To: Design team
Subject: Kick-off, oil-less twin piston vacuum pump

Builders of vacuum chucks, pick-up tools and filtration benches want a pump that leaves no oil in the line. We will offer them an electric twin piston pump that runs dry, at a middle price, 10,000 a year. It is built into the customer's cabinet.

What it must do:
- Move at least 180 L/min of free air, and reach -95 kPa gauge at sea level.
- Handle clean, dry air only, with no oil added over its life.
- Run continuously at -5 to 40 °C.
- Run on 220 V, 50 Hz and draw no more than 750 W. The customer supplies a switch, fuse and earth, and vents the line before each start.
- Switch itself off if it stalls or overheats, and recover by itself.
- Run 6,000 hours between seal changes. Seals must be changed from above, with the pump still bolted down.

What it must fit:
- Space of 300 mm long, 200 mm wide and 255 mm high, not counting the loose supply leads.
- Four M6 studs from below on 223 x 89 mm, the 223 along the length. They enter by up to 12 mm.
- G1/4 connections to ISO 228 for intake and exhaust.
- No more than 10 kg, because one fitter lifts it into the cabinet.
- No gap wider than 8 mm where cooling air is drawn in, since the cabinet may be open while the pump runs.

Who makes it: an aluminium die-casting and machining firm that also builds small motors. Its casting dies take four slides at most. Assembly is by hand with simple fixtures; nobody will measure and sort parts or fit shims.

---

**What the numbers ask for**

A four-pole motor on 50 Hz turns at about 1,400 rpm under load. 180 L/min then needs 129 cm³ a turn before losses, so I aim well above that. At -95 kPa the air left above each piston matters as much as the swept volume. The worst piston load is full vacuum above and atmosphere below.

**Layout and pumping**

1. **One cylinder at each end of a double-ended motor.** Two cylinders side by side at one end lose on length. With 108 mm blocks, the far block would end 239 mm from the motor's middle and the motor's other wall lies at 66.5 mm: 305.5 mm before any cover. Opposed cylinders on one crank need 2 x 160.5 = 321 mm. One at each end takes 272 mm.

2. **Cylinders in parallel.** In series the vacuum would be deeper, but only one cylinder sets the flow: 88.4 cm³ x 1,400 = 124 L/min, which is too little. Two tubes join the heads, intake to intake and exhaust to exhaust.

3. **75 mm bore, 20 mm stroke.** Two pistons sweep 177 cm³ a turn, or 247 L/min. A 60 mm bore would need a 31 mm stroke and would rock the piston much further (see 4).

4. **Rocking piston, with no wrist pin.** A pinned piston needs a second bearing and a guiding skirt, both dry. Here piston and rod are one piece, and a flexible PTFE cup follows the bore. The rock is asin(10/101) = 5.7°. It uses 37.5 x (1/cos 5.7° - 1) = 0.19 mm of the lip's 0.45 mm interference. The 60 mm bore would use 0.36 mm.

5. **Throws 180° apart.** The piston forces oppose each other, and a counterweight on each crank works against the turning mass. A rocking couple remains over the 154 mm between cylinders, for the mounts to take.

**Keeping dead air small**

6. **A roof-shaped crown, 0.45 mm under the valve plate.** As the piston rocks past top centre, the edge of a flat crown would rise 0.58 mm and hit the plate. Two 1.4° slopes avoid this and keep at least 0.40 mm.

7. **Reeds sunk into the plate.** Each 0.15 mm spring-steel reed covers a 10 mm port and lifts 4°, or 1.6 mm at the port. Its seat slopes by the same angle, so the free part of its stop lies level, 0.1 mm below the plate's face. The inlet reed's screw hangs 2.0 mm below the plate and dips into a recess in the crown.

8. **Toleranced heights in place of shims.** Deck height is held within 0.05 mm; the spacer and the retainer's height within 0.03; the retainer's seat in the rod within 0.02. The eccentric's journal may lie 0.03 mm off and the rod's eye 0.05. I estimate 0.1 mm of gap left with everything at its worst and the rod hot. These limits must go with the order.

**Crank and bearings**

9. **Pistons.** At a difference of 0.097 MPa the load is 0.097 x 4,418 = 430 N, which is 4.3 N m at a 10 mm throw. I design for 490 N.

10. **6007 rod bearing.** The eccentric must surround a 12 mm shaft seat set off by 10 mm, so its journal must exceed 2 x (10 + 6) = 32 mm. The 35 mm bore leaves a 1.5 mm wall at the thinnest point.

11. **6203 main bearings.** The overhung piston loads the nearer one with 490 x 137/118 = 570 N. With a 9.6 kN rating that gives about 57,000 hours. Bending in the 12 mm seat is 490 x 7.5 mm over 169 mm³, or 22 MPa before notch effects.

**Motor and heat**

12. **Four-pole capacitor-run motor.** Two poles would double the cup's mean sliding speed of 0.93 m/s at this stroke. The stack is 62 mm long with a 0.35 mm air gap. I estimate a mean load of 2.2 N m, an input of 430 W and a starting torque of 1.2 N m, which is enough only on a vented line.

13. **A fan at each end.** Air passes the crank, then leaves partly through the tower and the barrel's side slots, and partly through the motor and slots under the barrel. Guard gaps are 5.5 mm at most.

**How each family is made**

- Crankcases, heads, spacers, valve plates, rods and cup retainers: die-cast A380, for mass and for this volume. They need draft, even walls and stock on fitted faces. One die with four slides serves both crankcases; one head serves both ends.
- Sleeves: turned from 6061 tube, hard anodised and polished. Transfer tubes: turned from 6061. Cups: turned from PTFE filled with carbon and graphite.
- Eccentrics: sintered steel, pressed in levels without undercuts, journal ground.
- Shaft: C45, turned and ground. Shell: steel tube, turned and painted, with its fits masked.
- Cores: stamped 0.5 mm electrical steel. The rotor cage is cast through its core.
- Reeds, stops and capacitor bracket: stamped stainless steel.
- Slot liners and wedges: cut and formed polyester film.
- Fans and guards: moulded PA6-GF30. The fan blades do not overlap, so the mould opens straight.
- Head gaskets: moulded silicone.

**Bought parts**

Sealed 6203 and 6007 bearings, wave and lock washers, screws, dowels, O-rings, port plugs, circlips, 15 µF capacitor, 130 °C self-resetting protector, strain relief bush, ties, terminal and wire.

**Order of assembly**

1. Line, wind and wedge the stator; add protector and leads; varnish; press it into the shell.
2. Press the rotor on the shaft, then the main bearings.
3. Fit earth screw, leads and wave washer; close the crankcases over shell and rotor with four tie bolts, both feet on a flat plate.
4. Put each rod's clamp screw in loosely, swing the rod down its tower, slide in the eccentric with its bearing, and tighten the set screw.
5. Fit cups, retainers, dowels, spacers and sleeves, then the valve plates with their reeds and seals.
6. Join the heads by their tubes, lower them together, and fit the capacitor bracket and head screws.
7. Turn the shaft so that the cups centre the rods, then tighten the rod clamps through the key holes.
8. Fit capacitor and ties, then fans, circlips and guards. Run in and test.

**Check against the brief**

- 180 L/min: to be tested. Swept flow is 247 L/min; I estimate 215 after losses, not counting the intake valve named below, which the test must include.
- -95 kPa: to be tested. With an estimated 4.9 cm³ of dead air, 1,013 x 4.9/93.3 = 53 mbar, or -96 kPa before leaks. With all the limits in 8 at their wide end, (0.05 + 0.03 + 0.03 + 0.02 + 0.03 + 0.05) x 4,418 adds 0.93 cm³. That makes 63 mbar, or -95.0 kPa, and leaves nothing for leaks, so such a pump would miss. Before release the dead air must shrink, say by a flatter inlet reed screw and a shallower recess in the crown, or the limits must tighten.
- No oil: met; cups run dry and bearings are sealed.
- -5 to 40 °C, continuous: to be tested. I estimate a winding rise of 60 to 70 K, up to 80 K at 242 V.
- 750 W: to be tested; estimate 430 W. There is no unloader, so it will not restart against vacuum.
- Stall and overheating: protector fitted; switching off is to be tested. Recovery by itself: missed under vacuum, since the motor restarts only once the line is vented. Before release, a three-way solenoid valve must be added at the intake. From each trip until the motor is back at speed, it must shut off the customer's line and let filtered air into the heads. Its bore, its place and what switches it are still to be worked out, since the protector cannot tell when the motor is back at speed. The model doesn't have this valve yet.
- 6,000 hours: to be tested; estimate 8,000. Seals come out from above: met, since the head screws and then the retainer screws undo from there.
- Space: met, at 272 x about 175 x 230.5 mm without the intake valve, which must fit in the room left.
- M6 on 223 x 89 mm, 12 mm entry: met; there is about 14 mm of room.
- G1/4 connections: met; the intake valve must offer the same thread.
- 10 kg: missed, at 11.5 kg before the intake valve is added. The steel and copper of the motor stay, so this needs the customer's agreement before release. Will you take 11.5 kg plus the valve, or must we find 1.5 kg and the valve's own mass at a higher price?
- Air inlet gaps of 8 mm: met, at 5.5 mm. The outlet windows in the towers and the key holes keep to 8 mm too, since fingers could otherwise reach the rods and cranks while the cabinet is open. Five ribs leave gaps of about 7 mm in each window, where three would leave 12. The key holes are 7.9 mm wide. To pass the 8.5 mm head of a clamp screw they would have to be 10 mm, so that screw goes in with its rod. The ribs take some of the air's way out, and the heat test must show that enough still leaves.
- Four slides: met. No sorting or shims: not shown yet. The toleranced heights keep the pistons off the plates, with the thin margin in 8, but the vacuum at their wide end needs the change named above.
- Middle price: not costed; parts, dies and assembly must be priced at 10,000 a year before release.
- Other weak spots: the eccentric's 1.5 mm wall, and one set screw that carries each crank's torque. The wall's fatigue strength and the screw's hold under the pulsing 4.3 N m are still to be worked out, then proved by an endurance run; if either falls short, the eccentric and its fixing must change.

design.py (build123d, millimetres) builds the pieces and their assembly, and ends with product, the parts list, where each made piece names the folder of its shop programs. Its other words: bodies: what moves as one, the first standing still; joins: how the copies of a body hold; joints: a tree, each at 0 in the pose drawn; flexible: thin and springy; stops: copies that meet at the end of a range; loops: pins that close a linkage; order: each copy with the way it comes from, and how far; show: about six seconds of the product at work; along: threaded on before the wire is fixed; part_of: the larger machine; in_place: wound, tied or threaded where it sits; limbs: a latch, tab or flap that bends as part of its piece; yearly: how many are made in a year; spec: the ratings, loads, sizes and flows of such a product; harnesses: wires and cables with their ends, holds and runs, cut to length; tolerances: datums, sizes and fits that matter, by piece. Part 1 of 2:

FILE: design.py
"""Oil-less twin rocking-piston vacuum pump: 75 bore, 20 stroke, two cylinders in parallel, 180 L/min."""
from functools import cache
from math import asin, cos, degrees, radians, sin, sqrt, tan

from build123d import *


# Moulded and die-cast faces
DRAFT, CORE_DRAFT, STOCK = 1, 2, 0.4

# Crankcase: x from the middle of the motor, z from the shaft
AXIS_Z = 70
BARREL_R, BARREL_WALL = 68, 3
CASE_IN, CASE_OUT = 24, 132
CYLINDER_X = 77
TOWER, TOWER_WALL = 92, 3.5
DECK, DECK_Z, DECK_EDGE, DECK_BEVEL = 107, 90, 9, 3.5
NUB_W, NUB_H, NUB_OUT = 10, 6, 3  # on the deck's inner edge
WINDOW_L, WINDOW_H, WINDOW_Z = 53, 17, 67.5
RIBS, RIB_PITCH, RIB_T = 5, 9.3, 2.8  # the gaps between them keep fingers out
SLOT_X, SLOT_Z, SLOT_L, SLOT_W = 71, 27, 32, 6.5
KEY_HOLE, KEY_HOLE_Z = 7.5, -39  # passes a key or the set screw, but no finger
PAD_X, PAD = 111.5, 21
MOUNT_X, MOUNT_Y, MOUNT_HOLE = 223, 89, 6
FOOT_W, FOOT_RIB, FOOT_T, FOOT_BOSS, FOOT_BOSS_H = 28, 3, 5, 18, 7
SADDLE_W, SADDLE_R, SADDLE_DROP = 37, 67.6, 1.9
GUARD_SCREW_X = 127.5
BUSH_X, BUSH_ANGLE, BUSH_SEAT_R, BUSH_SEAT_D = 51, 17, 64, 17
BUSH_HOLE, BUSH_FLATS, BUSH_PANEL, BUSH_HEAD, BUSH_HEAD_T, BUSH_LENGTH = 12.7, 11.4, 2.4, 15.7, 6.6, 16.5
WALL_IN, WALL_OUT = 63, 66.5  # bearing wall
HUB_X, HUB_D, SEAT_X, LIP_X, LIP_D = 51, 48, 66, 68.5, 33
VENT_R, VENT_D = 41, 22
OUTLETS, OUTLET_X, OUTLET_L, OUTLET_W, OUTLET_PITCH = 5, 45, 26, 6, 10  # under the end turns
LEAD_IN = 0.5  # on the bearing seats
SPIGOT, SHOULDER_R = 5, 62.5  # the shell butts on a shoulder all round
TIE_R, TIE_BOSS_X, BOSS_D = 58.5, 53, 10.5
EARTH_Y, EARTH_Z, EARTH_X = -29, -29, 58

# Ball bearings to ISO 15: bore, outside, width, inner ring's shoulder
MAIN_BORE, MAIN_D, MAIN_W, MAIN_RING = 17, 40, 12, 24.4  # 6203
BIG_BORE, BIG_D, BIG_W, BIG_RING = 35, 62, 14, 43.6  # 6007
WAVE_H = 1.9  # the wave washer is 3.55 high when free and pushes 70 N

# Four-pole capacitor-run motor: 2.2 N m at 1400 rpm carry the pump's heaviest mean load; 3.6 N m at most.
SHELL_D, SHELL_PLAY, SHELL_L = 127, 0.12, 2 * (CASE_IN + SPIGOT)
STATOR_D, STATOR_BORE, STACK, STATOR_FIT = 123, 68, 62, 0.09
SLOTS, SLOT_IN, SLOT_OUT, SLOT_R, SLOT_MOUTH = 24, 35, 46.5, 3.9, 2.4
LINER_T, LINER_L, WEDGE_W = 0.25, STACK + 6, 4.3
POLES, LAYER_R, TURNS_R, TURNS_X = 4, 43, 51, LINER_L / 2 + 14
VOLTS, LINE_AMPS, MAIN_AMPS, AUX_AMPS = 220, 3.5, 3, 2.1  # the largest currents, up to the rated input of 750 W
AIR_GAP, RING_BORE, RING_T = 0.35, 30, 7
BARS, BAR_D, BAR_R, BAR_ROOT_D, BAR_ROOT_R, SKEW = 30, 3.2, 31.3, 1.4, 22, 360 / SLOTS  # deep bars of 26 mm2 suit the A380 cage

# Shaft and crank
ROTOR_SEAT, ROTOR_FIT, CRANK_SEAT, CRANK_FLAT = 21.5, 0.04, 12, 5
FAN_SEAT, FAN_FLAT, SHAFT_END, CLIP_GROOVE, CLIP_SLOT = 10, 4, 123, 9.6, 1.1  # groove to DIN 471
SLIP = 0.02
THROW, COLLAR_D, WEIGHT_R, WEIGHT_T = 10, 41, 44, 13
ECCENTRIC_X, SET_SCREW_X = 69.5, 92.5
FAN_X, FAN_H, FAN_D, FAN_HUB, FAN_WALL, BLADES = 104, 15, 116, 42, 2, 7
CLIP_X = FAN_X + FAN_H + 0.15
BLADE_SWEEP, BLADE_T, FAN_FIT = 20, 2.2, 0.1
GUARD_T, GUARD_PITCH, GUARD_BAR, GUARD_SPOKE = 4, 7.5, 2.2, 3.2  # grille

# Cylinder stack
BLOCK, CORNER = 108, 3
SPACER_H, SPACER_WALL = 27.5, 3.4
PLATE_T, PLATE_PAD = 6, 1.5
SCREW_X, SCREW_Y = 32, 48
PLATE_Z = DECK_Z + SPACER_H
HEAD_Z = PLATE_Z + PLATE_T
DOWEL_D, DOWEL_L, DOWEL_IN, DOWEL_Y, DOWEL_FIT = 4, 40, 8, SCREW_Y, 0.02  # at the rear: spacer and valve plate go on one way only
BORE, SLEEVE_D, SLEEVE_L, FLANGE_D, FLANGE_T = 75, 79, 32, 84, 3
SEAL_D, SEAL_STRETCH, CORD, GROOVE_W, GROOVE_H = 77, 0.5, 2, 2.7, 1.5  # the ring grips its groove's inner wall
GASKET_L, GASKET_W = 102, 83
REED_L, REED_W, REED_T, REED_ROOT, VALVE_D, REED_HOLE = 28, 14, 0.15, 5, 10, 3.2
STOP_T, STOP_BEND, REED_LIFT = 1, 4, 4
POCKET_W, POCKET_H, WELL_D = REED_W + 0.2, REED_T + STOP_T + 0.1, 18
EXHAUST_Y = 20

TOP_GAP, RIDGE_STOCK, CROWN_SLOPE = 0.45, 0.25, 1.4
RETAINER_T, RETAINER_H, RETAINER_HUB, RELIEF, RECESS_D, RECESS_H = 2.5, 6.5, 20, 0.2, 16, 2
SINK_D = 13.44  # head of ISO 10642 M6
CUP_T, CUP_BORE, CUP_LIP, CUP_NIP, CUP_PRESS, BEAD_W = 0.8, 65, 4, 0.1, 0.45, 1.5
CUP_GRADE = "filled with 25 per cent carbon and graphite"
PISTON_D, PISTON_RIM, PISTON_EDGE, PIP_R = BORE - 2 * CUP_T - 0.2, 6, 1.5, 22
EYE_D, CLAMP_Z, LUG_W, SLIT = 76, -43, 20, 2.5
CROWN = PLATE_Z - THROW - TOP_GAP
PISTON_TOP = CROWN - RETAINER_T - CUP_T + CUP_NIP
SOCKET_Z = CROWN - RETAINER_H
ROD_L = PISTON_TOP - (PISTON_EDGE + CUP_LIP) / 2  # to the middle of the cup's lip
ROCK = degrees(asin(THROW / ROD_L))

# Head: z from its joint face
HEAD_L, HEAD_FLANGE, HEAD_H = 110, 6, 37
DOME_L, DOME_W, DOME_EDGE = 107, 84, 5
FINS, FIN_T, ROOF_Z = 7, 3, 27
CHAMBER_L, CHAMBER_W, CHAMBER_H, DIVIDER = 98, 36.5, 24, 4
PORT_D, PORT_PITCH, PORT_Y, PORT_Z, ARCH_W = 13.157, 1.337, 54.5, 13, 21  # G1/4 to ISO 228, faced for a sealing washer to ISO 1179
TUBE_D, TUBE_BORE, TUBE_Y, TUBE_Z = 12, 8, 20, 11.5  # bore and rear tube
TUBE_SOCKET, TUBE_NOSE, TUBE_GROOVE, TUBE_GROOVE_W, TUBE_SEAL = 6.5, 11.9, 9.6, 2, 2.6
TUBE_L = 2 * (CYLINDER_X - HEAD_L / 2 + TUBE_SOCKET) - 0.6

# Capacitor and its cradle
CAP_D, CAP_L, CAP_X = 40, 76, 11
CRADLE_L, CRADLE_DROP = 72, 2
SHEET, TAB_W, TAB_BACK, TAB_REACH = 1.5, 34, 5.5, 9.5  # the ties pass beside the tab, between cradle and head
STRAP_PITCH = 46.5

# Leads
RING_L, TRUNK_D, BRANCH_D = 14, 7.8, 5.2
BUSH_CORD_W = BUSH_CORD_H = 7.2
EARTH_LUG_T, LOCK_T = 0.8, 0.9
LEAD_TIES = [(37, -80, 49), (4, -76, 46)]
TAB_X = CYLINDER_X - SCREW_X
CAP_Y = -(SCREW_Y + TAB_REACH + SHEET + CAP_D / 2)
CAP_Z = AXIS_Z + HEAD_Z + HEAD_FLANGE - CRADLE_DROP

HEAD_SCREWS = [(i * SCREW_X, j * SCREW_Y) for j in (-1, 1) for i in (-1, 1)]
TIE_BOLTS = [(TIE_R * cos(radians(a)), TIE_R * sin(radians(a))) for a in range(45, 360, 90)]
# A reed's seat slopes into the plate by the reed's lift, so that its stop lies level, just under the plate's face.
SUNK = Pos(REED_ROOT, 0, -POCKET_H) * Rot(0, REED_LIFT, 0) * Pos(-REED_ROOT, 0, 0)
INLET_SEAT, EXHAUST_SEAT = Rot(0, 0, -90) * Rot(180, 0, 0) * SUNK, Pos(-REED_L / 2, EXHAUST_Y, PLATE_T) * SUNK
BUSH_SEAT = Pos(BUSH_X, 0, 0) * Rot(90 + BUSH_ANGLE, 0, 0) * Pos(0, 0, BUSH_SEAT_R)

UP = (Align.CENTER, Align.CENTER, Align.MIN)
DOWN = (Align.CENTER, Align.CENTER, Align.MAX)
CUT = Mode.SUBTRACT


def lean(length, angle=DRAFT):
    return length * tan(radians(angle))


def facing(origin, way):
    """A plane that looks along a main axis; its x is the piece's x, or y if it looks along x."""
    return Plane(origin, x_dir=(0, 1, 0) if way[0] else (1, 0, 0), z_dir=way)


def pins(places, way, d, length, mode=Mode.ADD, draft=CORE_DRAFT):
    """Drafted bosses or cored holes, which narrow along way."""
    with Locations(*[facing(p, way) for p in places]):
        Cone(d / 2, d / 2 - lean(length, draft), length, align=UP, mode=mode)


def drill(places, way, d, depth):
    with Locations(*[facing(p, way) for p in places]):
        Cylinder(d / 2, depth, align=UP, mode=CUT)


def turned(*outline):
    """A solid of revolution about z from (radius, z) corners."""
    with BuildPart() as body:
        with BuildSketch(Plane.XZ):
            Polygon(*outline, align=None)
        revolve(axis=Axis.Z)
    return body.part


def tower_body(levels):
    """A square body over the cylinder's axis through (z, size, corner radius); its ends are drafted from y = 0."""
    with BuildPart() as body:
        for z, size, corner in levels:
            h = size / 2
            with BuildSketch(Plane((CYLINDER_X, 0, z))) as plan:
                Polygon((h + lean(h), 0), (h, h), (-h, h), (-h - lean(h), 0), (-h, -h), (h, -h), align=None)
                fillet(plan.vertices().filter_by(lambda v: abs(v.Y) > 1), corner)
        loft(ruled=True)
    return body.part


@cache
def motor_room():
    """The hollow on the motor's side of the bearing wall."""
    mouth, step, seat, floor = SHELL_D / 2 - STOCK, CASE_IN + SPIGOT - STOCK, MAIN_D / 2 - STOCK, SEAT_X - STOCK
    with BuildPart() as room:
        add(turned((0, CASE_IN), (mouth, CASE_IN), (mouth - lean(step - CASE_IN), step), (SHOULDER_R, step), (SHOULDER_R - lean(WALL_IN - step), WALL_IN),
                   (HUB_D / 2 + 0.5, WALL_IN), (HUB_D / 2, HUB_X), (seat, HUB_X), (seat - lean(floor - HUB_X), floor),
                   (LIP_D / 2 + 0.1, floor), (LIP_D / 2, LIP_X), (0, LIP_X)), rotation=(0, 90, 0))
        fillet(room.edges().filter_by(GeomType.CIRCLE).filter_by_position(Axis.X, WALL_IN - 0.1, WALL_IN + 0.1), 1.5)
        with BuildSketch(facing((WALL_IN, 0, 0), (-1, 0, 0))):  # bosses of the tie bolts
            with PolarLocations(TIE_R + BOSS_D / 2, 4, 45):
                SlotOverall(2 * BOSS_D, BOSS_D)
        extrude(amount=WALL_IN - TIE_BOSS_X, taper=DRAFT, mode=CUT)
        pins([(WALL_IN, EARTH_Y, EARTH_Z)], (-1, 0, 0), BOSS_D, WALL_IN - EARTH_X, CUT)
    return room.part


@cache
def crank_room():
    """The hollow for crank and fan, with the vents and bolt holes through the bearing wall."""
    mouth = BARREL_R - BARREL_WALL
    with BuildPart() as room:
        add(turned((0, LIP_X), (HUB_D / 2 - 2, LIP_X), (HUB_D / 2, WALL_OUT), (mouth - lean(CASE_OUT - WALL_OUT), WALL_OUT), (mouth, CASE_OUT), (0, CASE_OUT)), rotation=(0, 90, 0))
        fillet(room.edges().filter_by(GeomType.CIRCLE).group_by(Axis.X)[0], 1)
        pins([(WALL_OUT, p.position.X, p.position.Y) for p in PolarLocations(VENT_R, 4)], (-1, 0, 0), VENT_D, WALL_OUT - WALL_IN, draft=5)
        pins([(WALL_OUT, y, z) for y, z in TIE_BOLTS], (-1, 0, 0), 3.8, WALL_OUT - TIE_BOSS_X)
    return room.part


@cache
def tower_room():
    """The hollow that the rod works in, open to the crank room."""
    low, high = TOWER - 2 * TOWER_WALL, DECK - 2 * TOWER_WALL
    with BuildPart() as room:
        add(tower_body([(40, low - 2, 3), (DECK_Z - DECK_EDGE - 1, low, 3), (DECK_Z - DECK_EDGE + 2, high - 1, 2), (DECK_Z + STOCK, high, 2)]))
        add(turned((0, CASE_IN), (BARREL_R, CASE_IN), (BARREL_R, WALL_OUT + 2), (0, WALL_OUT + 5)), rotation=(0, 90, 0), mode=CUT)
        pins([(CYLINDER_X + x, y, DECK_Z - DECK_EDGE - 2) for x, y in HEAD_SCREWS + [(0, -DOWEL_Y), (0, DOWEL_Y)]], (0, 0, 1), BOSS_D, DECK_EDGE + 3, CUT)
        pins([(CYLINDER_X + x, y, DECK_Z + STOCK) for x, y in HEAD_SCREWS], (0, 0, -1), 3.8, 10)
        pins([(CYLINDER_X, s * DOWEL_Y, DECK_Z + STOCK) for s in (-1, 1)], (0, 0, -1), DOWEL_D - 0.8, DOWEL_IN)
    return room.part


def sole_cores():
    """Two pockets that thin the foot, and the slots by which the fan's air leaves the motor."""
    spread = 2 * lean(20, CORE_DRAFT)
    with BuildPart() as cores:
        with BuildSketch(Plane((MOUNT_X / 2, 0, -AXIS_Z - 20))):
            with GridLocations(0, 54, 1, 2):
                RectangleRounded(20, 21, 4)
        extrude(amount=23, taper=4)
        with BuildSketch(Plane((OUTLET_X, 0, -AXIS_Z - 20))):
            with GridLocations(0, OUTLET_PITCH, 1, OUTLETS):
                SlotOverall(OUTLET_L + spread, OUTLET_W + spread)
        extrude(amount=34, taper=CORE_DRAFT)
    return cores.part


def foot():
    """A sole with two bolt bosses between two ribs; the sole has stock and draft below."""
    x, floor, toe, boss = MOUNT_X / 2, -AXIS_Z, MOUNT_Y / 2 + 1.5, arch(FOOT_BOSS, MOUNT_Y / 2)
    with BuildPart() as half:
        with BuildSketch(Plane.YZ.offset(x)):
            Polygon((0, floor - 2), (toe - 0.6, floor - 2), (toe + 12, floor + 38), (0, floor + 38), align=None)
        extrude(amount=FOOT_W, both=True)
        with BuildSketch(facing((x, 0, floor), (0, 1, 0))):
            Rectangle(FOOT_W + 2 * lean(toe), 100)
        extrude(amount=BARREL_R, taper=DRAFT, mode=Mode.INTERSECT)
        with BuildSketch(facing((x, 60, floor + FOOT_T + 20), (0, -1, 0))):
            RectangleRounded(FOOT_W - 2 * FOOT_RIB + 1, 41, 1.5)
        extrude(amount=28, taper=DRAFT, mode=CUT)
        with BuildSketch(Plane((x, 0, floor + FOOT_BOSS_H + lean(MOUNT_Y / 2))).rotated((-DRAFT, 0, 0))):
            add(boss)
        extrude(amount=-FOOT_BOSS_H - 3)
        split(bisect_by=Plane((x, toe, floor - STOCK), z_dir=(0, -lean(1), 1)))
        with BuildPart():  # a saddle thickens the barrel and fades out toward its middle height
            with BuildSketch(facing((x, 0, floor), (0, 1, 0))):
                Rectangle(SADDLE_W + 2 * lean(BARREL_R), 2 * AXIS_Z)
            extrude(amount=BARREL_R, taper=DRAFT)
            with Locations((x, 0, -SADDLE_DROP)):
                Cylinder(SADDLE_R, 2 * SADDLE_W, rotation=(0, 90, 0), mode=Mode.INTERSECT)
        mirror(about=Plane.XZ)
    return half.part


@cache
def crankcase_casting():
    """One casting serves both ends; the die parts at y = 0 and four slides form the rooms."""
    under = DECK_Z - DECK_EDGE - DECK_BEVEL
    with BuildPart() as case:
        with Locations(Plane.YZ.offset(CASE_IN)):
            Cylinder(BARREL_R, CASE_OUT - CASE_IN, rotation=(0, 0, -90), align=UP)
        with BuildPart():
            add(tower_body([(under - 1, DECK - 2 * DECK_BEVEL - 2, CORNER), (DECK_Z - DECK_EDGE, DECK, CORNER), (DECK_Z + STOCK, DECK, CORNER)]))
            for s in (-1, 1):
                split(bisect_by=Plane((0, s * TOWER / 2, under), z_dir=(0, -s * lean(1), 1)))
        with BuildPart():
            add(tower_body([(40, TOWER, 2), (under + 1, TOWER, 2)]))
            drill([(CYLINDER_X + x, y, under + 1) for x, y in HEAD_SCREWS], (0, 0, -1), 5.5, 40)  # flutes under the head screws
            for s in (-1, 1):
                with BuildSketch(facing((CYLINDER_X, s * TOWER / 2, WINDOW_Z), (0, -s, 0))):
                    SlotOverall(WINDOW_L, WINDOW_H)
                extrude(amount=2 * TOWER_WALL, taper=CORE_DRAFT, mode=CUT)
                with BuildSketch(facing((CYLINDER_X, s * (TOWER / 2 - 5), under - 17), (0, s, 0))):
                    with GridLocations(RIB_PITCH, 0, RIBS, 1):
                        Rectangle(RIB_T, 38)
                extrude(amount=9.5, taper=CORE_DRAFT)
            pins([(CYLINDER_X + x, TOWER / 2, WINDOW_Z) for x in (-39, 39)], (0, 1, 0), 8, 0.4)  # ejector pads
        for s in (-1, 1):
            with BuildSketch(facing((CYLINDER_X - DECK / 2, 0, DECK_Z - NUB_H / 2), (0, s, 0))):
                Rectangle(2 * NUB_OUT, NUB_H - STOCK)
            extrude(amount=NUB_W / 2, taper=CORE_DRAFT)
        add(foot())
        with BuildPart():  # raised pad for the date stamp
            with BuildSketch(facing((PAD_X, 2 - BARREL_R, 0), (0, -1, 0))):
                Rectangle(PAD, PAD)
            extrude(amount=3, taper=5)
            Cylinder(BARREL_R + 0.4, 2 * CASE_OUT, rotation=(0, 90, 0), mode=Mode.INTERSECT)
        for s in (-1, 1):
            with BuildSketch(facing((SLOT_X, s * BARREL_R, SLOT_Z), (0, -s, 0))):
                SlotOverall(SLOT_L, SLOT_W, rotation=90)
            extrude(amount=21.5, taper=DRAFT, mode=CUT)
            pins([(CYLINDER_X, s * 60, KEY_HOLE_Z)], (0, -s, 0), KEY_HOLE + 0.4, 16, CUT, DRAFT)  # for the key of the rod's clamp screw
            pins([(GUARD_SCREW_X, s * (BARREL_R + 0.5), 0)], (0, -s, 0), 3.4, 5, CUT)
        pins([(SET_SCREW_X, BARREL_R + 0.5, 0)], (0, -1, 0), KEY_HOLE + 0.4, 6, CUT)  # for the key of the set screw
        pins([(SET_SCREW_X, BARREL_R + 0.5, 0)], (0, -1, 0), 15, 1.1, CUT, 10)
        for room in (motor_room(), crank_room(), tower_room(), sole_cores()):
            add(room, mode=CUT)
    return case.part


def machined_crankcase(tie_hole, rear):
    with BuildPart() as case:
        add(crankcase_casting())
        split(bisect_by=Plane.XY.offset(DECK_Z), keep=Keep.BOTTOM)
        split(bisect_by=Plane.XY.offset(-AXIS_Z))
        drill([(CASE_IN, 0, 0)], (1, 0, 0), SHELL_D, SPIGOT)
        with Locations(facing((HUB_X, 0, 0), (-1, 0, 0))):
            CounterSinkHole(MAIN_D / 2, MAIN_D / 2 + LEAD_IN, SEAT_X - HUB_X, 90)
        drill([(CYLINDER_X, rear * DOWEL_Y, DECK_Z)], (0, 0, -1), DOWEL_D - DOWEL_FIT, DOWEL_IN)
        drill([(CYLINDER_X, rear * DOWEL_Y, DECK_Z)], (0, 0, -1), DOWEL_D - 0.2, DOWEL_IN + 0.6)
        drill([(TIE_BOSS_X, y, z) for y, z in TIE_BOLTS], (1, 0, 0), tie_hole, WALL_OUT - TIE_BOSS_X)
        drill([(CYLINDER_X + x, y, DECK_Z) for x, y in HEAD_SCREWS], (0, 0, -1), 5, 15)
        drill([(MOUNT_X / 2, s * MOUNT_Y / 2, -AXIS_Z) for s in (-1, 1)], (0, 0, 1), MOUNT_HOLE, FOOT_BOSS_H + 1)
    return case.part


def make_left_crankcase():
    return machined_crankcase(5.5, -1)


def make_right_crankcase():
    with BuildPart() as case:
        add(machined_crankcase(5, 1))
        drill([(EARTH_X, EARTH_Y, EARTH_Z)], (1, 0, 0), 4, WALL_OUT - EARTH_X)
        with Locations(BUSH_SEAT):
            Cylinder(BUSH_SEAT_D / 2, 5, align=UP, mode=CUT)
        with BuildSketch(Plane(BUSH_SEAT)):
            Circle(BUSH_HOLE / 2)
            Rectangle(BUSH_HOLE, BUSH_FLATS, mode=Mode.INTERSECT)
        extrude(amount=-5, mode=CUT)
    return case.part


def make_motor_shell():
    with BuildPart() as shell:
        Cylinder((SHELL_D - SHELL_PLAY) / 2, SHELL_L)
        Hole((STATOR_D - STATOR_FIT) / 2)
        chamfer(shell.edges().filter_by(GeomType.CIRCLE), 0.3)
    return shell.part


def slot_outline(inset=0):
    """A round-bottomed stator slot along x, between parallel teeth."""
    r, flare = SLOT_R - inset, radians(180 / SLOTS)
    x, y = SLOT_OUT - r * sin(flare), r * cos(flare)
    neck = y - (x - SLOT_IN) * tan(flare)
    with BuildSketch() as slot:
        with BuildLine():
            Polyline((x, y), (SLOT_IN, neck), (SLOT_IN, -neck), (x, -y))
            ThreePointArc((x, -y), (SLOT_OUT + r, 0), (x, y))
        make_face()
    return slot.sketch


def make_stator_core(stock=0):
    slot = slot_outline()
    with BuildPart() as core:
        with BuildSketch():
            Circle(STATOR_D / 2 + stock)
            Circle(STATOR_BORE / 2, mode=CUT)
            with PolarLocations(0, SLOTS):
                add(slot, mode=CUT)
            with PolarLocations(SLOT_IN, SLOTS):
                Rectangle(4, SLOT_MOUTH, mode=CUT)
            with PolarLocations(TIE_R + 3, 4, 45 - 180 / SLOTS):  # notches for the tie bolts lie behind teeth
                SlotCenterToCenter(6, 6, mode=CUT)
        extrude(amount=STACK / 2, both=True)
    return core.part


def make_slot_liner():
    outer, inner = slot_outline(), slot_outline(LINER_T)
    with BuildPart() as liner:
        with BuildSketch():
            add(outer)
            add(inner, mode=CUT)
        extrude(amount=LINER_L / 2, both=True)
    return liner.part


def make_slot_wedge():
    """Shuts the liner behind the tooth tips."""
    with BuildPart() as wedge:
        Box(LINER_L, WEDGE_W, LINER_T, align=UP)
    return wedge.part


def winding(phase, inner, outer):
    """One phase fills three slots under each pole; its taped end turns are a ring at each end."""
    slot, belt = slot_outline(LINER_T), SLOTS // (2 * POLES)
    with BuildPart() as coil:
        with BuildSketch(Plane.XZ):
            with Locations([((inner + outer) / 2, s * (TURNS_X + LINER_L / 2) / 2) for s in (-1, 1)]):
                RectangleRounded(outer - inner, TURNS_X - LINER_L / 2, 0.3)
        revolve(axis=Axis.Z)
        with BuildSketch(mode=Mode.PRIVATE) as bundle:
            add(slot)
            split(bisect_by=Plane.YZ.offset(SLOT_IN + LINER_T))
        with BuildSketch():
            with PolarLocations(0, POLES, phase * 180 / POLES), PolarLocations(0, belt, angular_range=180 / POLES):
                add(bundle.sketch)
        extrude(amount=LINER_L / 2, both=True)
    return coil.part


def make_main_winding():
    return winding(0, LAYER_R, TURNS_R)


def make_auxiliary_winding():
    return winding(1, SLOT_IN + 0.5, LAYER_R)


@cache
def rotor_bar():
    """Pear-shaped between parallel teeth, and skewed by one stator slot."""
    top, root = BAR_D / 2, BAR_ROOT_D / 2
    with BuildSketch(Plane.XY.offset(-STACK / 2)) as section:
        with BuildLine():
            ThreePointArc((BAR_R, -top), (BAR_R + top, 0), (BAR_R, top))
            Line((BAR_R, top), (BAR_ROOT_R, root))
            ThreePointArc((BAR_ROOT_R, root), (BAR_ROOT_R - root, 0), (BAR_ROOT_R, -root))
            Line((BAR_ROOT_R, -root), (BAR_R, -top))
        make_face()
    return Solid.extrude_linear_with_rotation(section.sketch.face(), (0, 0, 0), (0, 0, STACK), SKEW)


def make_rotor_core(stock=0):
    bar = rotor_bar()
    with BuildPart() as core:
        Cylinder(STATOR_BORE / 2 - AIR_GAP + stock, STACK)
        Hole(ROTOR_SEAT / 2 - stock)
        with PolarLocations(0, BARS):
            add(bar, mode=CUT)
    return core.part


def end_rings():
    rim, slope = BAR_R + BAR_D / 2 + 0.3, lean(RING_T, 4)
    return [turned((RING_BORE / 2, s * STACK / 2), (rim, s * STACK / 2), (rim - slope, s * (STACK / 2 + RING_T)), (RING_BORE / 2 + slope, s * (STACK / 2 + RING_T))) for s in (-1, 1)]


def make_rotor_cage():
    bar = rotor_bar()
    with BuildPart() as cage:
        add(end_rings())
        with PolarLocations(0, BARS):
            add(bar)
    return cage.part


def shaft_seats(side):
    """(diameter, from, to), outward from the middle. The left shoulder stands back for the wave washer."""
    shoulder = SEAT_X - MAIN_W - (WAVE_H if side < 0 else 0)
    return [(ROTOR_SEAT + ROTOR_FIT, 0, shoulder), (MAIN_BORE + 0.01, shoulder, ECCENTRIC_X), (CRANK_SEAT - SLIP, ECCENTRIC_X, FAN_X), (FAN_SEAT - SLIP, FAN_X, SHAFT_END)]


def make_shaft():
    with BuildPart() as shaft:
        for s in (-1, 1):
            for d, start, end in shaft_seats(s):
                with Locations((0, 0, s * (start + end) / 2)):
                    Cylinder(d / 2, end - start)
                chamfer(shaft.edges().sort_by(Axis.Z)[0 if s < 0 else -1], 0.3)
        for s in (-1, 1):  # the flats of the two ends lie opposite
            with Locations((0, s * (CRANK_FLAT + 2), s * SET_SCREW_X)):
                Box(CRANK_SEAT, 4, 14, mode=CUT)
            with Locations((0, s * (FAN_FLAT + 2), s * (FAN_X + SHAFT_END) / 2)):
                Box(FAN_SEAT, 4, SHAFT_END - FAN_X, mode=CUT)
            near, far = s * CLIP_X, s * (CLIP_X + CLIP_SLOT)
            add(turned((CLIP_GROOVE / 2, near), (FAN_SEAT, near), (FAN_SEAT, far), (CLIP_GROOVE / 2, far)), mode=CUT)
    return shaft.part


def eccentric_blank(stock=0, bore=CRANK_SEAT):
    """Journal, collar and counterweight along z, thrown toward +y, with stock on the journal."""
    collar, weight = CYLINDER_X + BIG_W / 2 - ECCENTRIC_X, SET_SCREW_X - WEIGHT_T / 2 - ECCENTRIC_X
    with BuildPart() as eccentric:
        with BuildSketch(Plane.XY.offset(weight)) as plan:
            Circle(WEIGHT_R)
            Rectangle(2 * WEIGHT_R, WEIGHT_R, align=(Align.CENTER, Align.MIN), mode=CUT)
            with Locations((0, THROW)):
                Circle(COLLAR_D / 2)
            fillet(plan.vertices().filter_by(lambda v: abs(v.Y) < 0.1), 3)
        extrude(amount=WEIGHT_T)
        with Locations((0, THROW, collar)):
            Cylinder(COLLAR_D / 2, weight - collar, align=UP)
            Cylinder((BIG_BORE + 0.01) / 2 + stock, collar, align=DOWN)
        Hole(bore / 2)
    return eccentric.part


def make_eccentric():
    with BuildPart() as eccentric:
        add(eccentric_blank())
        drill([(0, 0, SET_SCREW_X - ECCENTRIC_X)], (0, 1, 0), 6, COLLAR_D)
    return eccentric.part


@cache
def rod_casting():
    """Piston and rod in one; the die parts at x = 0 and a slide forms the piston's top."""
    top, rim, socket = PISTON_TOP + STOCK, PISTON_TOP - PISTON_RIM, SOCKET_Z + STOCK
    with BuildPart() as rod:
        with BuildSketch(Plane.YZ) as side:
            Circle(EYE_D / 2)
            Polygon((-15, 0), (15, 0), (10, rim + 2), (-10, rim + 2), align=None)
            with Locations((0, CLAMP_Z + 4)):
                Rectangle(LUG_W + 2 * STOCK, 18)
            fillet(side.vertices().filter_by(lambda v: 20 < v.Y < 40), 12)
            fillet(side.vertices().filter_by(lambda v: v.Y < -40), 1.5)
        extrude(amount=BIG_W / 2 - 1, taper=CORE_DRAFT)
        with BuildSketch(Plane((BIG_W / 2 - 1, 0, 0), x_dir=(0, -1, 0), z_dir=(-1, 0, 0))) as pocket:
            Polygon((-12, 0), (12, 0), (7.5, rim - 15), (-7.5, rim - 15), align=None)
            Circle(EYE_D / 2 - 0.5, mode=CUT)
            fillet(pocket.vertices(), 2)
        extrude(amount=4.5, taper=5, mode=CUT)
        pins([(BIG_W / 2, 0, 0)], (-1, 0, 0), BIG_D - STOCK, BIG_W / 2, CUT)
        with BuildSketch(facing((BIG_W / 2 - 1, 0, CLAMP_Z), (-1, 0, 0))):  # the slit is cast, but for a bridge
            Rectangle(SLIT - 0.5, 19)
        extrude(amount=BIG_W / 2 - 1, taper=CORE_DRAFT, mode=CUT)
        with BuildPart():
            with Locations((0, 0, top)):
                Cylinder(PISTON_D / 2, 2 * PISTON_RIM, align=DOWN)
            split(bisect_by=Plane((PISTON_D / 2, 0, rim), z_dir=(-lean(1, CORE_DRAFT), 0, 1)))
            split(bisect_by=Plane.YZ)
        mirror(about=Plane.YZ)
        add(turned((0, rim + 2), (10, rim + 2), (6.5, rim - 1), (6, rim - 14), (0, rim - 15)))
        pins([(0, 0, top)], (0, 0, -1), CUP_BORE - 2 * STOCK, top - socket, CUT, 5)
        pins([(0, 0, socket)], (0, 0, -1), 4.6, 14, CUT)
    return rod.part


def make_piston_rod():
    with BuildPart() as rod:
        add(rod_casting())
        split(bisect_by=Plane.XY.offset(PISTON_TOP), keep=Keep.BOTTOM)
        fillet(rod.faces().sort_by(Axis.Z)[-1].outer_wire().edges(), PISTON_EDGE)
        drill([(0, 0, SOCKET_Z)], (0, 0, 1), CUP_BORE, RETAINER_H)
        drill([(0, 0, PISTON_TOP)], (0, 0, -1), 6, 16.5)
        drill([(0, 0, PISTON_TOP)], (0, 0, -1), 5, 18)
        drill([(0, PIP_R, SOCKET_Z)], (0, 0, -1), 4, 2)
        with Locations(facing((BIG_W / 2 - 1, 0, 0), (1, 0, 0))):
            CounterSinkHole(BIG_D / 2, BIG_D / 2 + LEAD_IN, BIG_W, 90)
        drill([(0, LUG_W / 2, CLAMP_Z)], (0, 1, 0), 9.5, 2)
        drill([(0, 0, CLAMP_Z)], (0, 1, 0), 5.5, LUG_W)
        drill([(0, 0, CLAMP_Z)], (0, -1, 0), 5, LUG_W)
        Box(BIG_W, SLIT, EYE_D, align=DOWN, mode=CUT)
    return rod.part


def make_cup_seal():
    """Lies on the piston's top (z = 0). Its lip points to the crankcase, whose air presses it on the bore."""
    edge, reach = PISTON_D / 2, BORE / 2 + CUP_PRESS
    with BuildPart() as cup:
        with BuildSketch(Plane.XZ):
            with BuildLine():
                Polyline((edge - PISTON_EDGE, 0), (CUP_BORE / 2, 0), (CUP_BORE / 2, CUP_T), (edge - PISTON_EDGE, CUP_T))
                CenterArc((edge - PISTON_EDGE, -PISTON_EDGE), PISTON_EDGE + CUP_T, 0, 90)
                Polyline((edge + CUP_T, -PISTON_EDGE), (reach, 0.6 - CUP_LIP), (reach, -CUP_LIP), (reach - CUP_T, -CUP_LIP), (edge, -PISTON_EDGE))
                CenterArc((edge - PISTON_EDGE, -PISTON_EDGE), PISTON_EDGE, 0, 90)
            make_face()
        revolve(axis=Axis.Z)
    return cup.part


def retainer_casting():
    """The crown's ridge is z = 0 and lies along the shaft, where a pip keeps it; the two slopes clear the plate as the piston rocks."""
    edge, step, hub, rim, floor = PISTON_D / 2, CUP_BORE / 2 + STOCK, RETAINER_HUB / 2, -RETAINER_T - STOCK, RELIEF - RETAINER_H
    with BuildPart() as retainer:
        add(turned((RECESS_D / 2 - STOCK, STOCK), (edge - 0.15, STOCK), (edge, rim), (step, rim), (step - 0.15, floor), (hub, floor), (hub - 0.2, -RETAINER_H - STOCK),
                   (2.6, -RETAINER_H - STOCK), (2.5, 1 - RETAINER_H), (6.2, -RECESS_H)))
        pins([(0, PIP_R, floor)], (0, 0, -1), 3.8, 1.7, draft=5)
        for s in (-1, 1):
            split(bisect_by=Plane.XY.offset(RIDGE_STOCK).rotated((s * CROWN_SLOPE, 0, 0)), keep=Keep.BOTTOM)
    return retainer.part


def retainer_underside():
    """(radius, z) corners, turned in one chucking with the hub: a step centres the cup, and a narrow bead nips it."""
    step, bead, land = CUP_BORE / 2 - 0.05, CUP_BORE / 2 + BEAD_W, RELIEF - RETAINER_T
    return [(step, -RETAINER_H), (step, -RETAINER_T), (bead, -RETAINER_T), (bead + RELIEF, land), (BORE / 2, land)]


def make_cup_retainer():
    with BuildPart() as retainer:
        add(retainer_casting())
        split(bisect_by=Plane.XY, keep=Keep.BOTTOM)
        add(turned(*retainer_underside(), (BORE / 2, -RETAINER_H)), mode=CUT)
        drill([(0, 0, -RETAINER_H)], (0, 0, -1), RETAINER_HUB + 2, 1)
        with Locations((0, 0, (RECESS_D - SINK_D) / 2 - RECESS_H)):  # the inlet reed's screw dips in above the retainer's
            CounterSinkHole(3.3, RECESS_D / 2, counter_sink_angle=90)
    return retainer.part


def make_cylinder_sleeve():
    bore, wall, flange = BORE / 2, SLEEVE_D / 2, FLANGE_D / 2 - 0.05
    return turned((bore, 0), (flange, 0), (flange, -FLANGE_T), (wall, -FLANGE_T), (wall, -SLEEVE_L), (bore + 0.8, -SLEEVE_L), (bore, 2 - SLEEVE_L))


@cache
def spacer_casting():
    """A square shell; inside it a ring on ribs carries the sleeve and lets cooling air past."""
    top, height, inside = Plane((0, 0, SPACER_H + STOCK), z_dir=(0, 0, -1), x_dir=(1, 0, 0)), SPACER_H + 2 * STOCK, BLOCK - 2 * SPACER_WALL
    with BuildPart() as spacer:
        with BuildSketch(top):
            RectangleRounded(BLOCK, BLOCK, CORNER)
        extrude(amount=height, taper=DRAFT)
        with BuildSketch(Plane.XY.offset(-STOCK)):
            RectangleRounded(inside + 2 * lean(height), inside + 2 * lean(height), CORNER)
        extrude(amount=height, taper=DRAFT, mode=CUT)
        pins([(x, y, top.origin.Z) for x, y in HEAD_SCREWS + [(0, DOWEL_Y)]], (0, 0, -1), BOSS_D + 1, height, draft=DRAFT)
        pins([top.origin], (0, 0, -1), FLANGE_D + 5, 9)
        for angle, length in ((0, inside + 2), (90, inside + 2), (45, inside * sqrt(2)), (135, inside * sqrt(2))):
            with BuildSketch(top):
                Rectangle(length, 3.5, rotation=angle)
            extrude(amount=8, taper=CORE_DRAFT)
        pins([(0, 0, top.origin.Z - 9)], (0, 0, 1), SLEEVE_D + 1.2, 9, CUT)
        pins([(x, y, -STOCK) for x, y in HEAD_SCREWS], (0, 0, 1), 5.2, height, CUT, DRAFT)
        pins([(0, DOWEL_Y, -STOCK)], (0, 0, 1), DOWEL_D - 0.2, height, CUT, DRAFT)
    return spacer.part


def make_spacer():
    with BuildPart() as spacer:
        add(spacer_casting())
        Box(2 * BLOCK, 2 * BLOCK, SPACER_H, align=UP, mode=Mode.INTERSECT)
        drill([(0, 0, SPACER_H)], (0, 0, -1), FLANGE_D, FLANGE_T)
        drill([(x, y, 0) for x, y in HEAD_SCREWS], (0, 0, 1), 5.5, SPACER_H)
        drill([(0, DOWEL_Y, 0)], (0, 0, 1), DOWEL_D + 0.2, SPACER_H)
    return spacer.part


def gasket_outline(width):
    """A loop with a bar between the two chambers; the bar rings the inlet reed's screw."""
    with BuildSketch() as loop:
        RectangleRounded(GASKET_L + width, GASKET_W + width, 6 + width / 2)
        RectangleRounded(GASKET_L - width, GASKET_W - width, 6 - width / 2, mode=CUT)
        Rectangle(GASKET_L, width)
        Circle(4.5 + width / 2)
        Circle(4.5 - width / 2, mode=CUT)
    return loop.sketch


@cache
def plate_casting():
    groove, inner, outer = gasket_outline(GROOVE_W), (SEAL_D + SEAL_STRETCH) / 2, (SEAL_D + SEAL_STRETCH) / 2 + GROOVE_W
    with BuildPart() as plate:
        with BuildSketch(facing((0, 0, PLATE_T + STOCK), (0, 0, -1))):
            RectangleRounded(BLOCK, BLOCK, CORNER)
        extrude(amount=PLATE_T - PLATE_PAD + STOCK, taper=CORE_DRAFT)
        pins([(0, 0, PLATE_PAD)], (0, 0, -1), FLANGE_D + 4, PLATE_PAD + STOCK, draft=5)
        with BuildSketch(facing((0, 0, PLATE_PAD), (0, 0, -1))):  # cooling air leaves between the pads
            with Locations(HEAD_SCREWS):
                RectangleRounded(18, 11.5, 2)
        extrude(amount=PLATE_PAD + STOCK, taper=5)
        add(turned((inner - 0.1, -STOCK), (outer + 0.1, -STOCK), (outer, GROOVE_H), (inner, GROOVE_H)), mode=CUT)
        with BuildSketch(Plane.XY.offset(PLATE_T - GROOVE_H)):
            add(groove)
        extrude(amount=CORD, mode=CUT)
    return plate.part


def reed_outline(width):
    """Round at both ends; the screw is at the origin and the port at REED_L."""
    root = REED_W / 2 - REED_ROOT
    with BuildSketch() as outline:
        with Locations(((root + REED_L) / 2, 0)):
            SlotCenterToCenter(REED_L - root, width)
    return outline.sketch


def make_valve_plate():
    """A pocket keeps each reed and its stop over the port; the air passes them in a well round the tip."""
    pocket = reed_outline(POCKET_W)
    with BuildPart() as plate:
        add(plate_casting())
        Box(2 * BLOCK, 2 * BLOCK, PLATE_T, align=UP, mode=Mode.INTERSECT)
        for places, d in ((HEAD_SCREWS, 5.5), ([(0, DOWEL_Y)], DOWEL_D + 0.2)):
            with Locations(places):
                Hole(d / 2)
        for seat in (INLET_SEAT, EXHAUST_SEAT):
            with BuildSketch(Plane(seat)):
                add(pocket)
                with Locations((REED_L, 0)):
                    Circle(WELL_D / 2)
            extrude(amount=PLATE_T, mode=CUT)
            for x, d in ((0, 3), (REED_L, VALVE_D)):
                with Locations(seat * Pos(x, 0, 0)):
                    Hole(d / 2)
    return plate.part


def make_head_gasket():
    outline = gasket_outline(1.7)
    with BuildPart() as gasket:
        extrude(outline, amount=CORD)
    return gasket.part


def reed_blank(thickness):
    outline = reed_outline(REED_W)
    with BuildPart() as blank:
        extrude(outline, amount=thickness)
        Hole(REED_HOLE / 2)
    return blank.part


def make_reed():
    return reed_blank(REED_T)


def make_reed_stop():
    """Clamps a reed's root and rises over it to limit its lift."""
    blank, knee, hinge = reed_blank(STOP_T), Plane.YZ.offset(REED_ROOT), Axis((REED_ROOT, 0, STOP_T + STOP_BEND), (0, -1, 0))
    with BuildPart() as stop:
        add(blank)
        split(bisect_by=knee, keep=Keep.BOTTOM)
        revolve(stop.faces().sort_by(Axis.X)[-1], hinge, REED_LIFT)
        add(blank.split(knee).rotate(hinge, REED_LIFT))
    return stop.part


def arch(width, height):
    """A round-topped boss that stands on y = 0, with its centre at that height."""
    with BuildSketch() as face:
        with BuildLine():
            x, y = width / 2 * cos(radians(CORE_DRAFT)), height + width / 2 * sin(radians(CORE_DRAFT))
            Polyline((-x, y), (-x - lean(y, CORE_DRAFT), 0), (x + lean(y, CORE_DRAFT), 0), (x, y))
            ThreePointArc((x, y), (0, height + width / 2), (-x, y))
        make_face()
    return face.sketch


def head_cores():
    """Where the slides core the two ports and the two tube sockets: places, way, diameter, length."""
    return [*[([(0, s * (PORT_Y + 2 * STOCK), PORT_Z)], (0, -s, 0), 11, 19) for s in (-1, 1)],
            ([(-HEAD_L / 2, s * TUBE_Y, TUBE_Z) for s in (-1, 1)], (1, 0, 0), TUBE_BORE + 1, 10)]


@cache
def head_casting():
    port, socket, backing = arch(ARCH_W, PORT_Z + STOCK), arch(ARCH_W, TUBE_Z), arch(ARCH_W - 3, CHAMBER_H - TUBE_Z)
    pitch = (DOME_W - 2 * lean(HEAD_H) - FIN_T) / (FINS - 1)
    with BuildPart() as head:
        with BuildSketch(Plane.YZ):
            with GridLocations(2 * TUBE_Y, 0, 2, 1):
                add(socket)
        extrude(amount=-HEAD_L)
        Box(2 * HEAD_L, 2 * BLOCK, 2 * HEAD_FLANGE)
        with BuildSketch(Plane.XY.offset(-STOCK)):  # the bosses end flush with the flange
            RectangleRounded(HEAD_L, BLOCK, CORNER)
        extrude(amount=HEAD_H, taper=DRAFT, mode=Mode.INTERSECT)
        with BuildPart():  # the port bosses stand proud, with stock for facing
            with BuildSketch(facing((0, 0, -STOCK), (0, -1, 0))):
                add(port)
            extrude(amount=BLOCK, both=True)
            with BuildSketch(Plane.XY.offset(-STOCK)):
                Rectangle(HEAD_L, 2 * (PORT_Y + 2 * STOCK))
            extrude(amount=HEAD_H, taper=DRAFT, mode=Mode.INTERSECT)
        with BuildPart() as dome:
            with BuildSketch():
                RectangleRounded(DOME_L, DOME_W, 1.5)
            extrude(amount=HEAD_H, taper=DRAFT)
            with BuildSketch(Plane.XZ):
                RectangleRounded(DOME_L - 2 * lean(HEAD_H - DOME_EDGE - 2), 2 * HEAD_H, DOME_EDGE)
                Rectangle(2 * DOME_L, 2 * (HEAD_H - DOME_EDGE))
            extrude(amount=DOME_W, both=True, mode=Mode.INTERSECT)
            with BuildSketch(facing((0, 0, HEAD_H), (0, 0, -1))):
                with GridLocations(0, pitch, 1, FINS - 1):
                    Rectangle(2 * DOME_L, pitch - FIN_T)
            extrude(amount=HEAD_H - ROOF_Z, taper=3, mode=CUT)
        with BuildPart(mode=CUT) as chambers:  # intake in front, exhaust behind
            with BuildSketch(Plane.XY.offset(-STOCK)):
                with GridLocations(0, CHAMBER_W + DIVIDER, 1, 2):
                    RectangleRounded(CHAMBER_L, CHAMBER_W, 4)
            extrude(amount=CHAMBER_H + STOCK, taper=1.5)
            fillet(chambers.edges().group_by(Axis.Z)[-1], 1.5)
        pins([(0, 0, CHAMBER_H)], (0, 0, -1), 13, CHAMBER_H + STOCK, draft=DRAFT)  # presses the gasket's ring
        pins([(0, 0, -STOCK)], (0, 0, 1), 6, CHAMBER_H - 1, CUT)
        with BuildSketch(Plane((3 - CHAMBER_L / 2, 0, CHAMBER_H + 0.5), x_dir=(0, -1, 0), z_dir=(1, 0, -lean(1)))):  # backs the tube sockets
            with GridLocations(2 * TUBE_Y, 0, 2, 1):
                add(backing)
        extrude(amount=-4)
        with BuildSketch(Plane.XY.offset(-STOCK)):  # cored out under the port bosses
            with GridLocations(0, 2 * SCREW_Y - 1, 1, 2):
                SlotOverall(ARCH_W - 2, 7)
        extrude(amount=4, taper=5, mode=CUT)
        for places, way, d, length in head_cores():
            pins(places, way, d, length, CUT)
    return head.part


def make_head():
    with BuildPart() as head:
        add(head_casting())
        split(bisect_by=Plane.XY)
        drill([(x, y, 0) for x, y in HEAD_SCREWS], (0, 0, 1), 5.5, HEAD_FLANGE)
        for s in (-1, 1):
            mouth = facing((0, s * PORT_Y, PORT_Z), (0, s, 0))
            split(bisect_by=mouth, keep=Keep.BOTTOM)
            with Locations(mouth):
                CounterSinkHole(PORT_D / 2, PORT_D / 2 + 0.6, 18, 90)
            with Locations(facing((-HEAD_L / 2, s * TUBE_Y, TUBE_Z), (-1, 0, 0))):
                CounterSinkHole(TUBE_D / 2, TUBE_D / 2 + 0.7, TUBE_SOCKET, 60)
    return head.part


def make_transfer_tube():
    end, nose, root = TUBE_L / 2, TUBE_NOSE / 2, TUBE_GROOVE / 2
    near, far = end - TUBE_SEAL - TUBE_GROOVE_W / 2, end - TUBE_SEAL + TUBE_GROOVE_W / 2
    with BuildPart() as tube:
        add(turned((TUBE_BORE / 2, 0), (TUBE_D / 2, 0), (TUBE_D / 2, end - TUBE_SOCKET - 0.5), (nose, end - TUBE_SOCKET), (nose, near), (root, near),
                   (root, far), (nose, far), (nose, end - 0.3), (nose - 0.3, end), (TUBE_BORE / 2, end)))
        mirror(about=Plane.XY)
    return tube.part


def blade_loft(hand, corners):
    """A twisted body from hub to tip through (share of the blade's half width, z) corners."""
    with BuildPart() as body:
        for r in (FAN_HUB / 2 - 3, FAN_D / 2 + 2):
            with BuildSketch(Plane.YZ.offset(r)):
                Polygon(*[(hand * share * lean(r, BLADE_SWEEP), z) for share, z in corners][::hand], align=None)
        loft(ruled=True)
    return body.part


def under_blade(hand):
    return blade_loft(hand, [(-1, -1), (1, -1), (1, FAN_H - BLADE_T / 2), (-1, BLADE_T / 2)])


def fan(hand):
    """Draws air in through the guard; the two ends of the shaft take opposite hands."""
    blade = blade_loft(hand, [(-1, 0), (1, FAN_H - BLADE_T), (1, FAN_H), (-1, BLADE_T)])
    below = under_blade(hand)
    hub, boss, slope = FAN_HUB / 2, FAN_SEAT / 2 + 2.5, lean(FAN_H)
    with BuildPart() as wheel:
        with PolarLocations(0, BLADES):
            add(blade)
        Cylinder(FAN_D / 2, 3 * FAN_H, mode=Mode.INTERSECT)
        Cone(hub, hub - slope, FAN_H, align=UP)
        with BuildPart():  # under the blades the hub is drafted the other way
            with PolarLocations(0, BLADES):
                add(below)
            Cone(hub + 0.1, hub + 0.1 + slope, FAN_H, align=UP, mode=Mode.INTERSECT)
        add(turned((boss, 0), (hub - FAN_WALL, 0), (hub - FAN_WALL - slope, FAN_H - FAN_WALL), (boss + slope, FAN_H - FAN_WALL)), mode=CUT)
        with BuildSketch(Plane.XY.offset(FAN_H / 2)):  # a press fit, drafted both ways from its middle
            Circle((FAN_SEAT - SLIP - FAN_FIT) / 2)
            with Locations((0, FAN_FLAT - FAN_FIT / 2 + 1)):
                Rectangle(FAN_SEAT, 2, mode=CUT)
        extrude(amount=FAN_H / 2, both=True, taper=-0.55, mode=CUT)
    return wheel.part


def make_left_fan():
    return fan(-1)


def make_right_fan():
    return fan(1)


def make_fan_guard():
    """Its rim lies on the barrel's end (z = 0); a skirt and two screw lugs reach inside."""
    skirt, screw = BARREL_R - BARREL_WALL - 0.2, GUARD_SCREW_X - CASE_OUT
    with BuildPart() as guard:
        add(turned((skirt - 2.4, 0), (skirt - 2.2, -3), (skirt - 0.2, -3), (skirt, 0), (BARREL_R, 0), (BARREL_R - 0.1, GUARD_T), (skirt - 0.6, GUARD_T)))
        fillet(guard.faces().sort_by(Axis.Z)[-1].outer_wire().edges(), 1.2)
        pins([(0, 0, 0)], (0, 0, 1), 24, 3)
        for r in [skirt - 1.5 - k * GUARD_PITCH for k in range(1, 7)]:
            add(turned((r - GUARD_BAR / 2, 0), (r + GUARD_BAR / 2, 0), (r + GUARD_BAR / 2 - 0.1, 3), (r - GUARD_BAR / 2 + 0.1, 3)))
        with BuildSketch():
            with PolarLocations(skirt / 2 + 5, 8):
                Rectangle(skirt - 10, GUARD_SPOKE)
        extrude(amount=GUARD_T, taper=CORE_DRAFT)
        for way, height in ((1, 2), (-1, 8.5)):
            with BuildSketch(facing((0, 0, 0), (0, 0, way))):
                with GridLocations(0, 2 * skirt - 6.6, 1, 2):
                    Rectangle(6.4, 6.4)
            extrude(amount=height, taper=DRAFT)
        for s in (-1, 1):
            drill([(0, s * skirt, screw)], (0, -s, 0), 2.3, 8)
    return guard.part


def make_capacitor_bracket():
    """A half-round cradle with one tab; the origin is under the head screw that holds it."""
    middle = (-(TAB_REACH + SHEET + CAP_D / 2), -CRADLE_DROP)
    with BuildPart() as bracket:
        with BuildSketch() as tab:
            with Locations((0, TAB_BACK)):
                Rectangle(TAB_W, TAB_BACK + TAB_REACH - SHEET, align=(Align.CENTER, Align.MAX))
            fillet(tab.vertices().group_by(Axis.Y)[-1], 2)
            Circle(2.75, mode=CUT)
        extrude(amount=SHEET)
        revolve(bracket.faces().sort_by(Axis.Y)[0], Axis((0, SHEET - TAB_REACH, -SHEET), (1, 0, 0)), 90)
        extrude(bracket.faces().sort_by(Axis.Z)[0], amount=CRADLE_DROP - SHEET)
        with BuildSketch(Plane.YZ.offset(CAP_X - TAB_X)):
            with Locations(middle):
                Circle(CAP_D / 2 + SHEET)
                Circle(CAP_D / 2, mode=CUT)
                Rectangle(2 * CAP_D, CAP_D, align=(Align.CENTER, Align.MIN), mode=CUT)
        extrude(amount=CRADLE_L)
    return bracket.part

# Bought parts
def ball_bearing(bore, outside, width, shoulder):
    """The inner ring with its raceway, and the outer ring with the balls as one torus."""
    pitch, ball = (bore + outside) / 4, (outside - bore) / 8
    with BuildPart() as inner:
        Cylinder(shoulder / 2, width, align=UP)
        Hole(bore / 2)
        with Locations((0, 0, width / 2)):
            Torus(pitch, ball + 0.1, mode=CUT)
    with BuildPart() as outer:
        Cylinder(outside / 2, width, align=UP)
        Hole(shoulder / 2 + 0.2)
        with Locations((0, 0, width / 2)):
            Torus(pitch, ball)
    return inner.part, outer.part


def o_ring(bore, cord):
    with BuildPart() as seal:
        Torus((bore + cord) / 2, cord / 2)
    return seal.part


def screw(d, length, head, key=0):
    """head: its (radius, z) corners from the shank up; key: a hexagon socket, else a cross recess."""
    with BuildPart() as body:
        add(turned((0, -length), (0.4 * d, -length), (d / 2, 0.1 * d - length), *head, (0, head[-1][1])))
        with BuildSketch(Plane.XY.offset(head[-1][1])):
            if key:
                RegularPolygon(key / 2, 6, major_radius=False)
            else:
                Rectangle(d, d / 4)
                Rectangle(d / 4, d)
        extrude(amount=-0.45 * d, mode=CUT)
    return body.part


def cap_screw(d, length, head, key):
    return screw(d, length, [(d / 2, 0), (head / 2, 0), (head / 2, 0.9 * d), (0.45 * head, d)], key)


def round_screw(d, length, head, height, key=0):
    return screw(d, length, [(d / 2, 0), (head / 2, 0), (head / 2, 0.4 * height), (0.42 * head, 0.8 * height), (0.28 * head, height)], key)


def make_dowel():
    with BuildPart() as dowel:
        Cylinder(DOWEL_D / 2, DOWEL_L, align=UP)
        chamfer(dowel.edges().filter_by(GeomType.CIRCLE), 0.3)
    return dowel.part


def make_wave_washer():
    rise = (WAVE_H - 0.5) / 2
    edges = [Edge.make_spline([(r * cos(radians(a)), r * sin(radians(a)), rise + rise * cos(radians(3 * a))) for a in range(0, 360, 10)], periodic=True) for r in (16.6, 19.8)]
    with BuildPart() as washer:
        extrude(Face.make_surface_from_curves(*edges), amount=0.5, dir=(0, 0, 1))
    return washer.part


def make_circlip():
    with BuildPart() as clip:
        with BuildSketch():
            with Locations((0, 0.4)):
                Circle(CLIP_GROOVE / 2 + 1.4)
            with Locations((-3.4, -5), (3.4, -5)):
                RectangleRounded(3.5, 4.6, 1)
            with Locations((-3.4, -5.6), (3.4, -5.6)):
                Circle(0.85, mode=CUT)
            Circle(CLIP_GROOVE / 2, mode=CUT)
            Rectangle(3.4, FAN_SEAT, align=(Align.CENTER, Align.MAX), mode=CUT)
        extrude(amount=1)
    return clip.part


def make_lock_washer():
    """DIN 127 M4, pressed flat."""
    with BuildPart() as washer:
        Cylinder(3.8, LOCK_T, align=UP)
        Hole(2.05)
        Box(4, 0.3, 3, align=(Align.MIN, Align.CENTER, Align.CENTER), mode=CUT)
    return washer.part


def make_capacitor():
    """The can without its two tags, which lie under the leads' shrink sleeve."""
    with BuildPart() as can:
        Cylinder(CAP_D / 2, CAP_L, align=UP)
        fillet(can.edges().filter_by(GeomType.CIRCLE), 2)
        with Locations((0, 0, CAP_L - 6)):  # the bead that holds the lid
            Torus(CAP_D / 2 + 1.5, 2, mode=CUT)
        drill([(0, 0, CAP_L)], (0, 0, -1), CAP_D - 6, 1)
    return can.part


def make_cable_tie():
    """Closed round capacitor and cradle, with its head low at the front."""
    r = CAP_D / 2
    y, z = r * r / (r + SHEET), r * sqrt(1 - (r / (r + SHEET)) ** 2)
    with BuildPart() as tie:
        with BuildSketch(Plane.YZ):
            with BuildLine():
                ThreePointArc((-r - SHEET, 0), (0, -r - SHEET), (r + SHEET, 0))
                Line((r + SHEET, 0), (y, z))
                ThreePointArc((y, z), (0, r), (-y, z))
                Line((-y, z), (-r - SHEET, 0))
            bundle = make_face()
            offset(amount=1.2)
            add(bundle, mode=CUT)
        extrude(amount=1.8, both=True)
        with Locations(Rot(-35, 0, 0) * Pos(0, 0, -r - SHEET - 0.2)):
            Box(6.2, 6.4, 4.4, align=DOWN)
    return tie.part


def make_lead_tie():
    """Binds the folded capacitor lead to the trunk of the harness."""
    with BuildPart() as tie:
        with BuildSketch(Plane.YZ):
            with Locations((0, BRANCH_D / 2)):
                SlotCenterToCenter(BRANCH_D, TRUNK_D + 2, rotation=90)
                SlotCenterToCenter(BRANCH_D, TRUNK_D, rotation=90, mode=CUT)
        extrude(amount=1.25, both=True)
        with Locations((0, -TRUNK_D / 2 - 2, 2)):
            Box(5, 3.8, 5)
    return tie.part
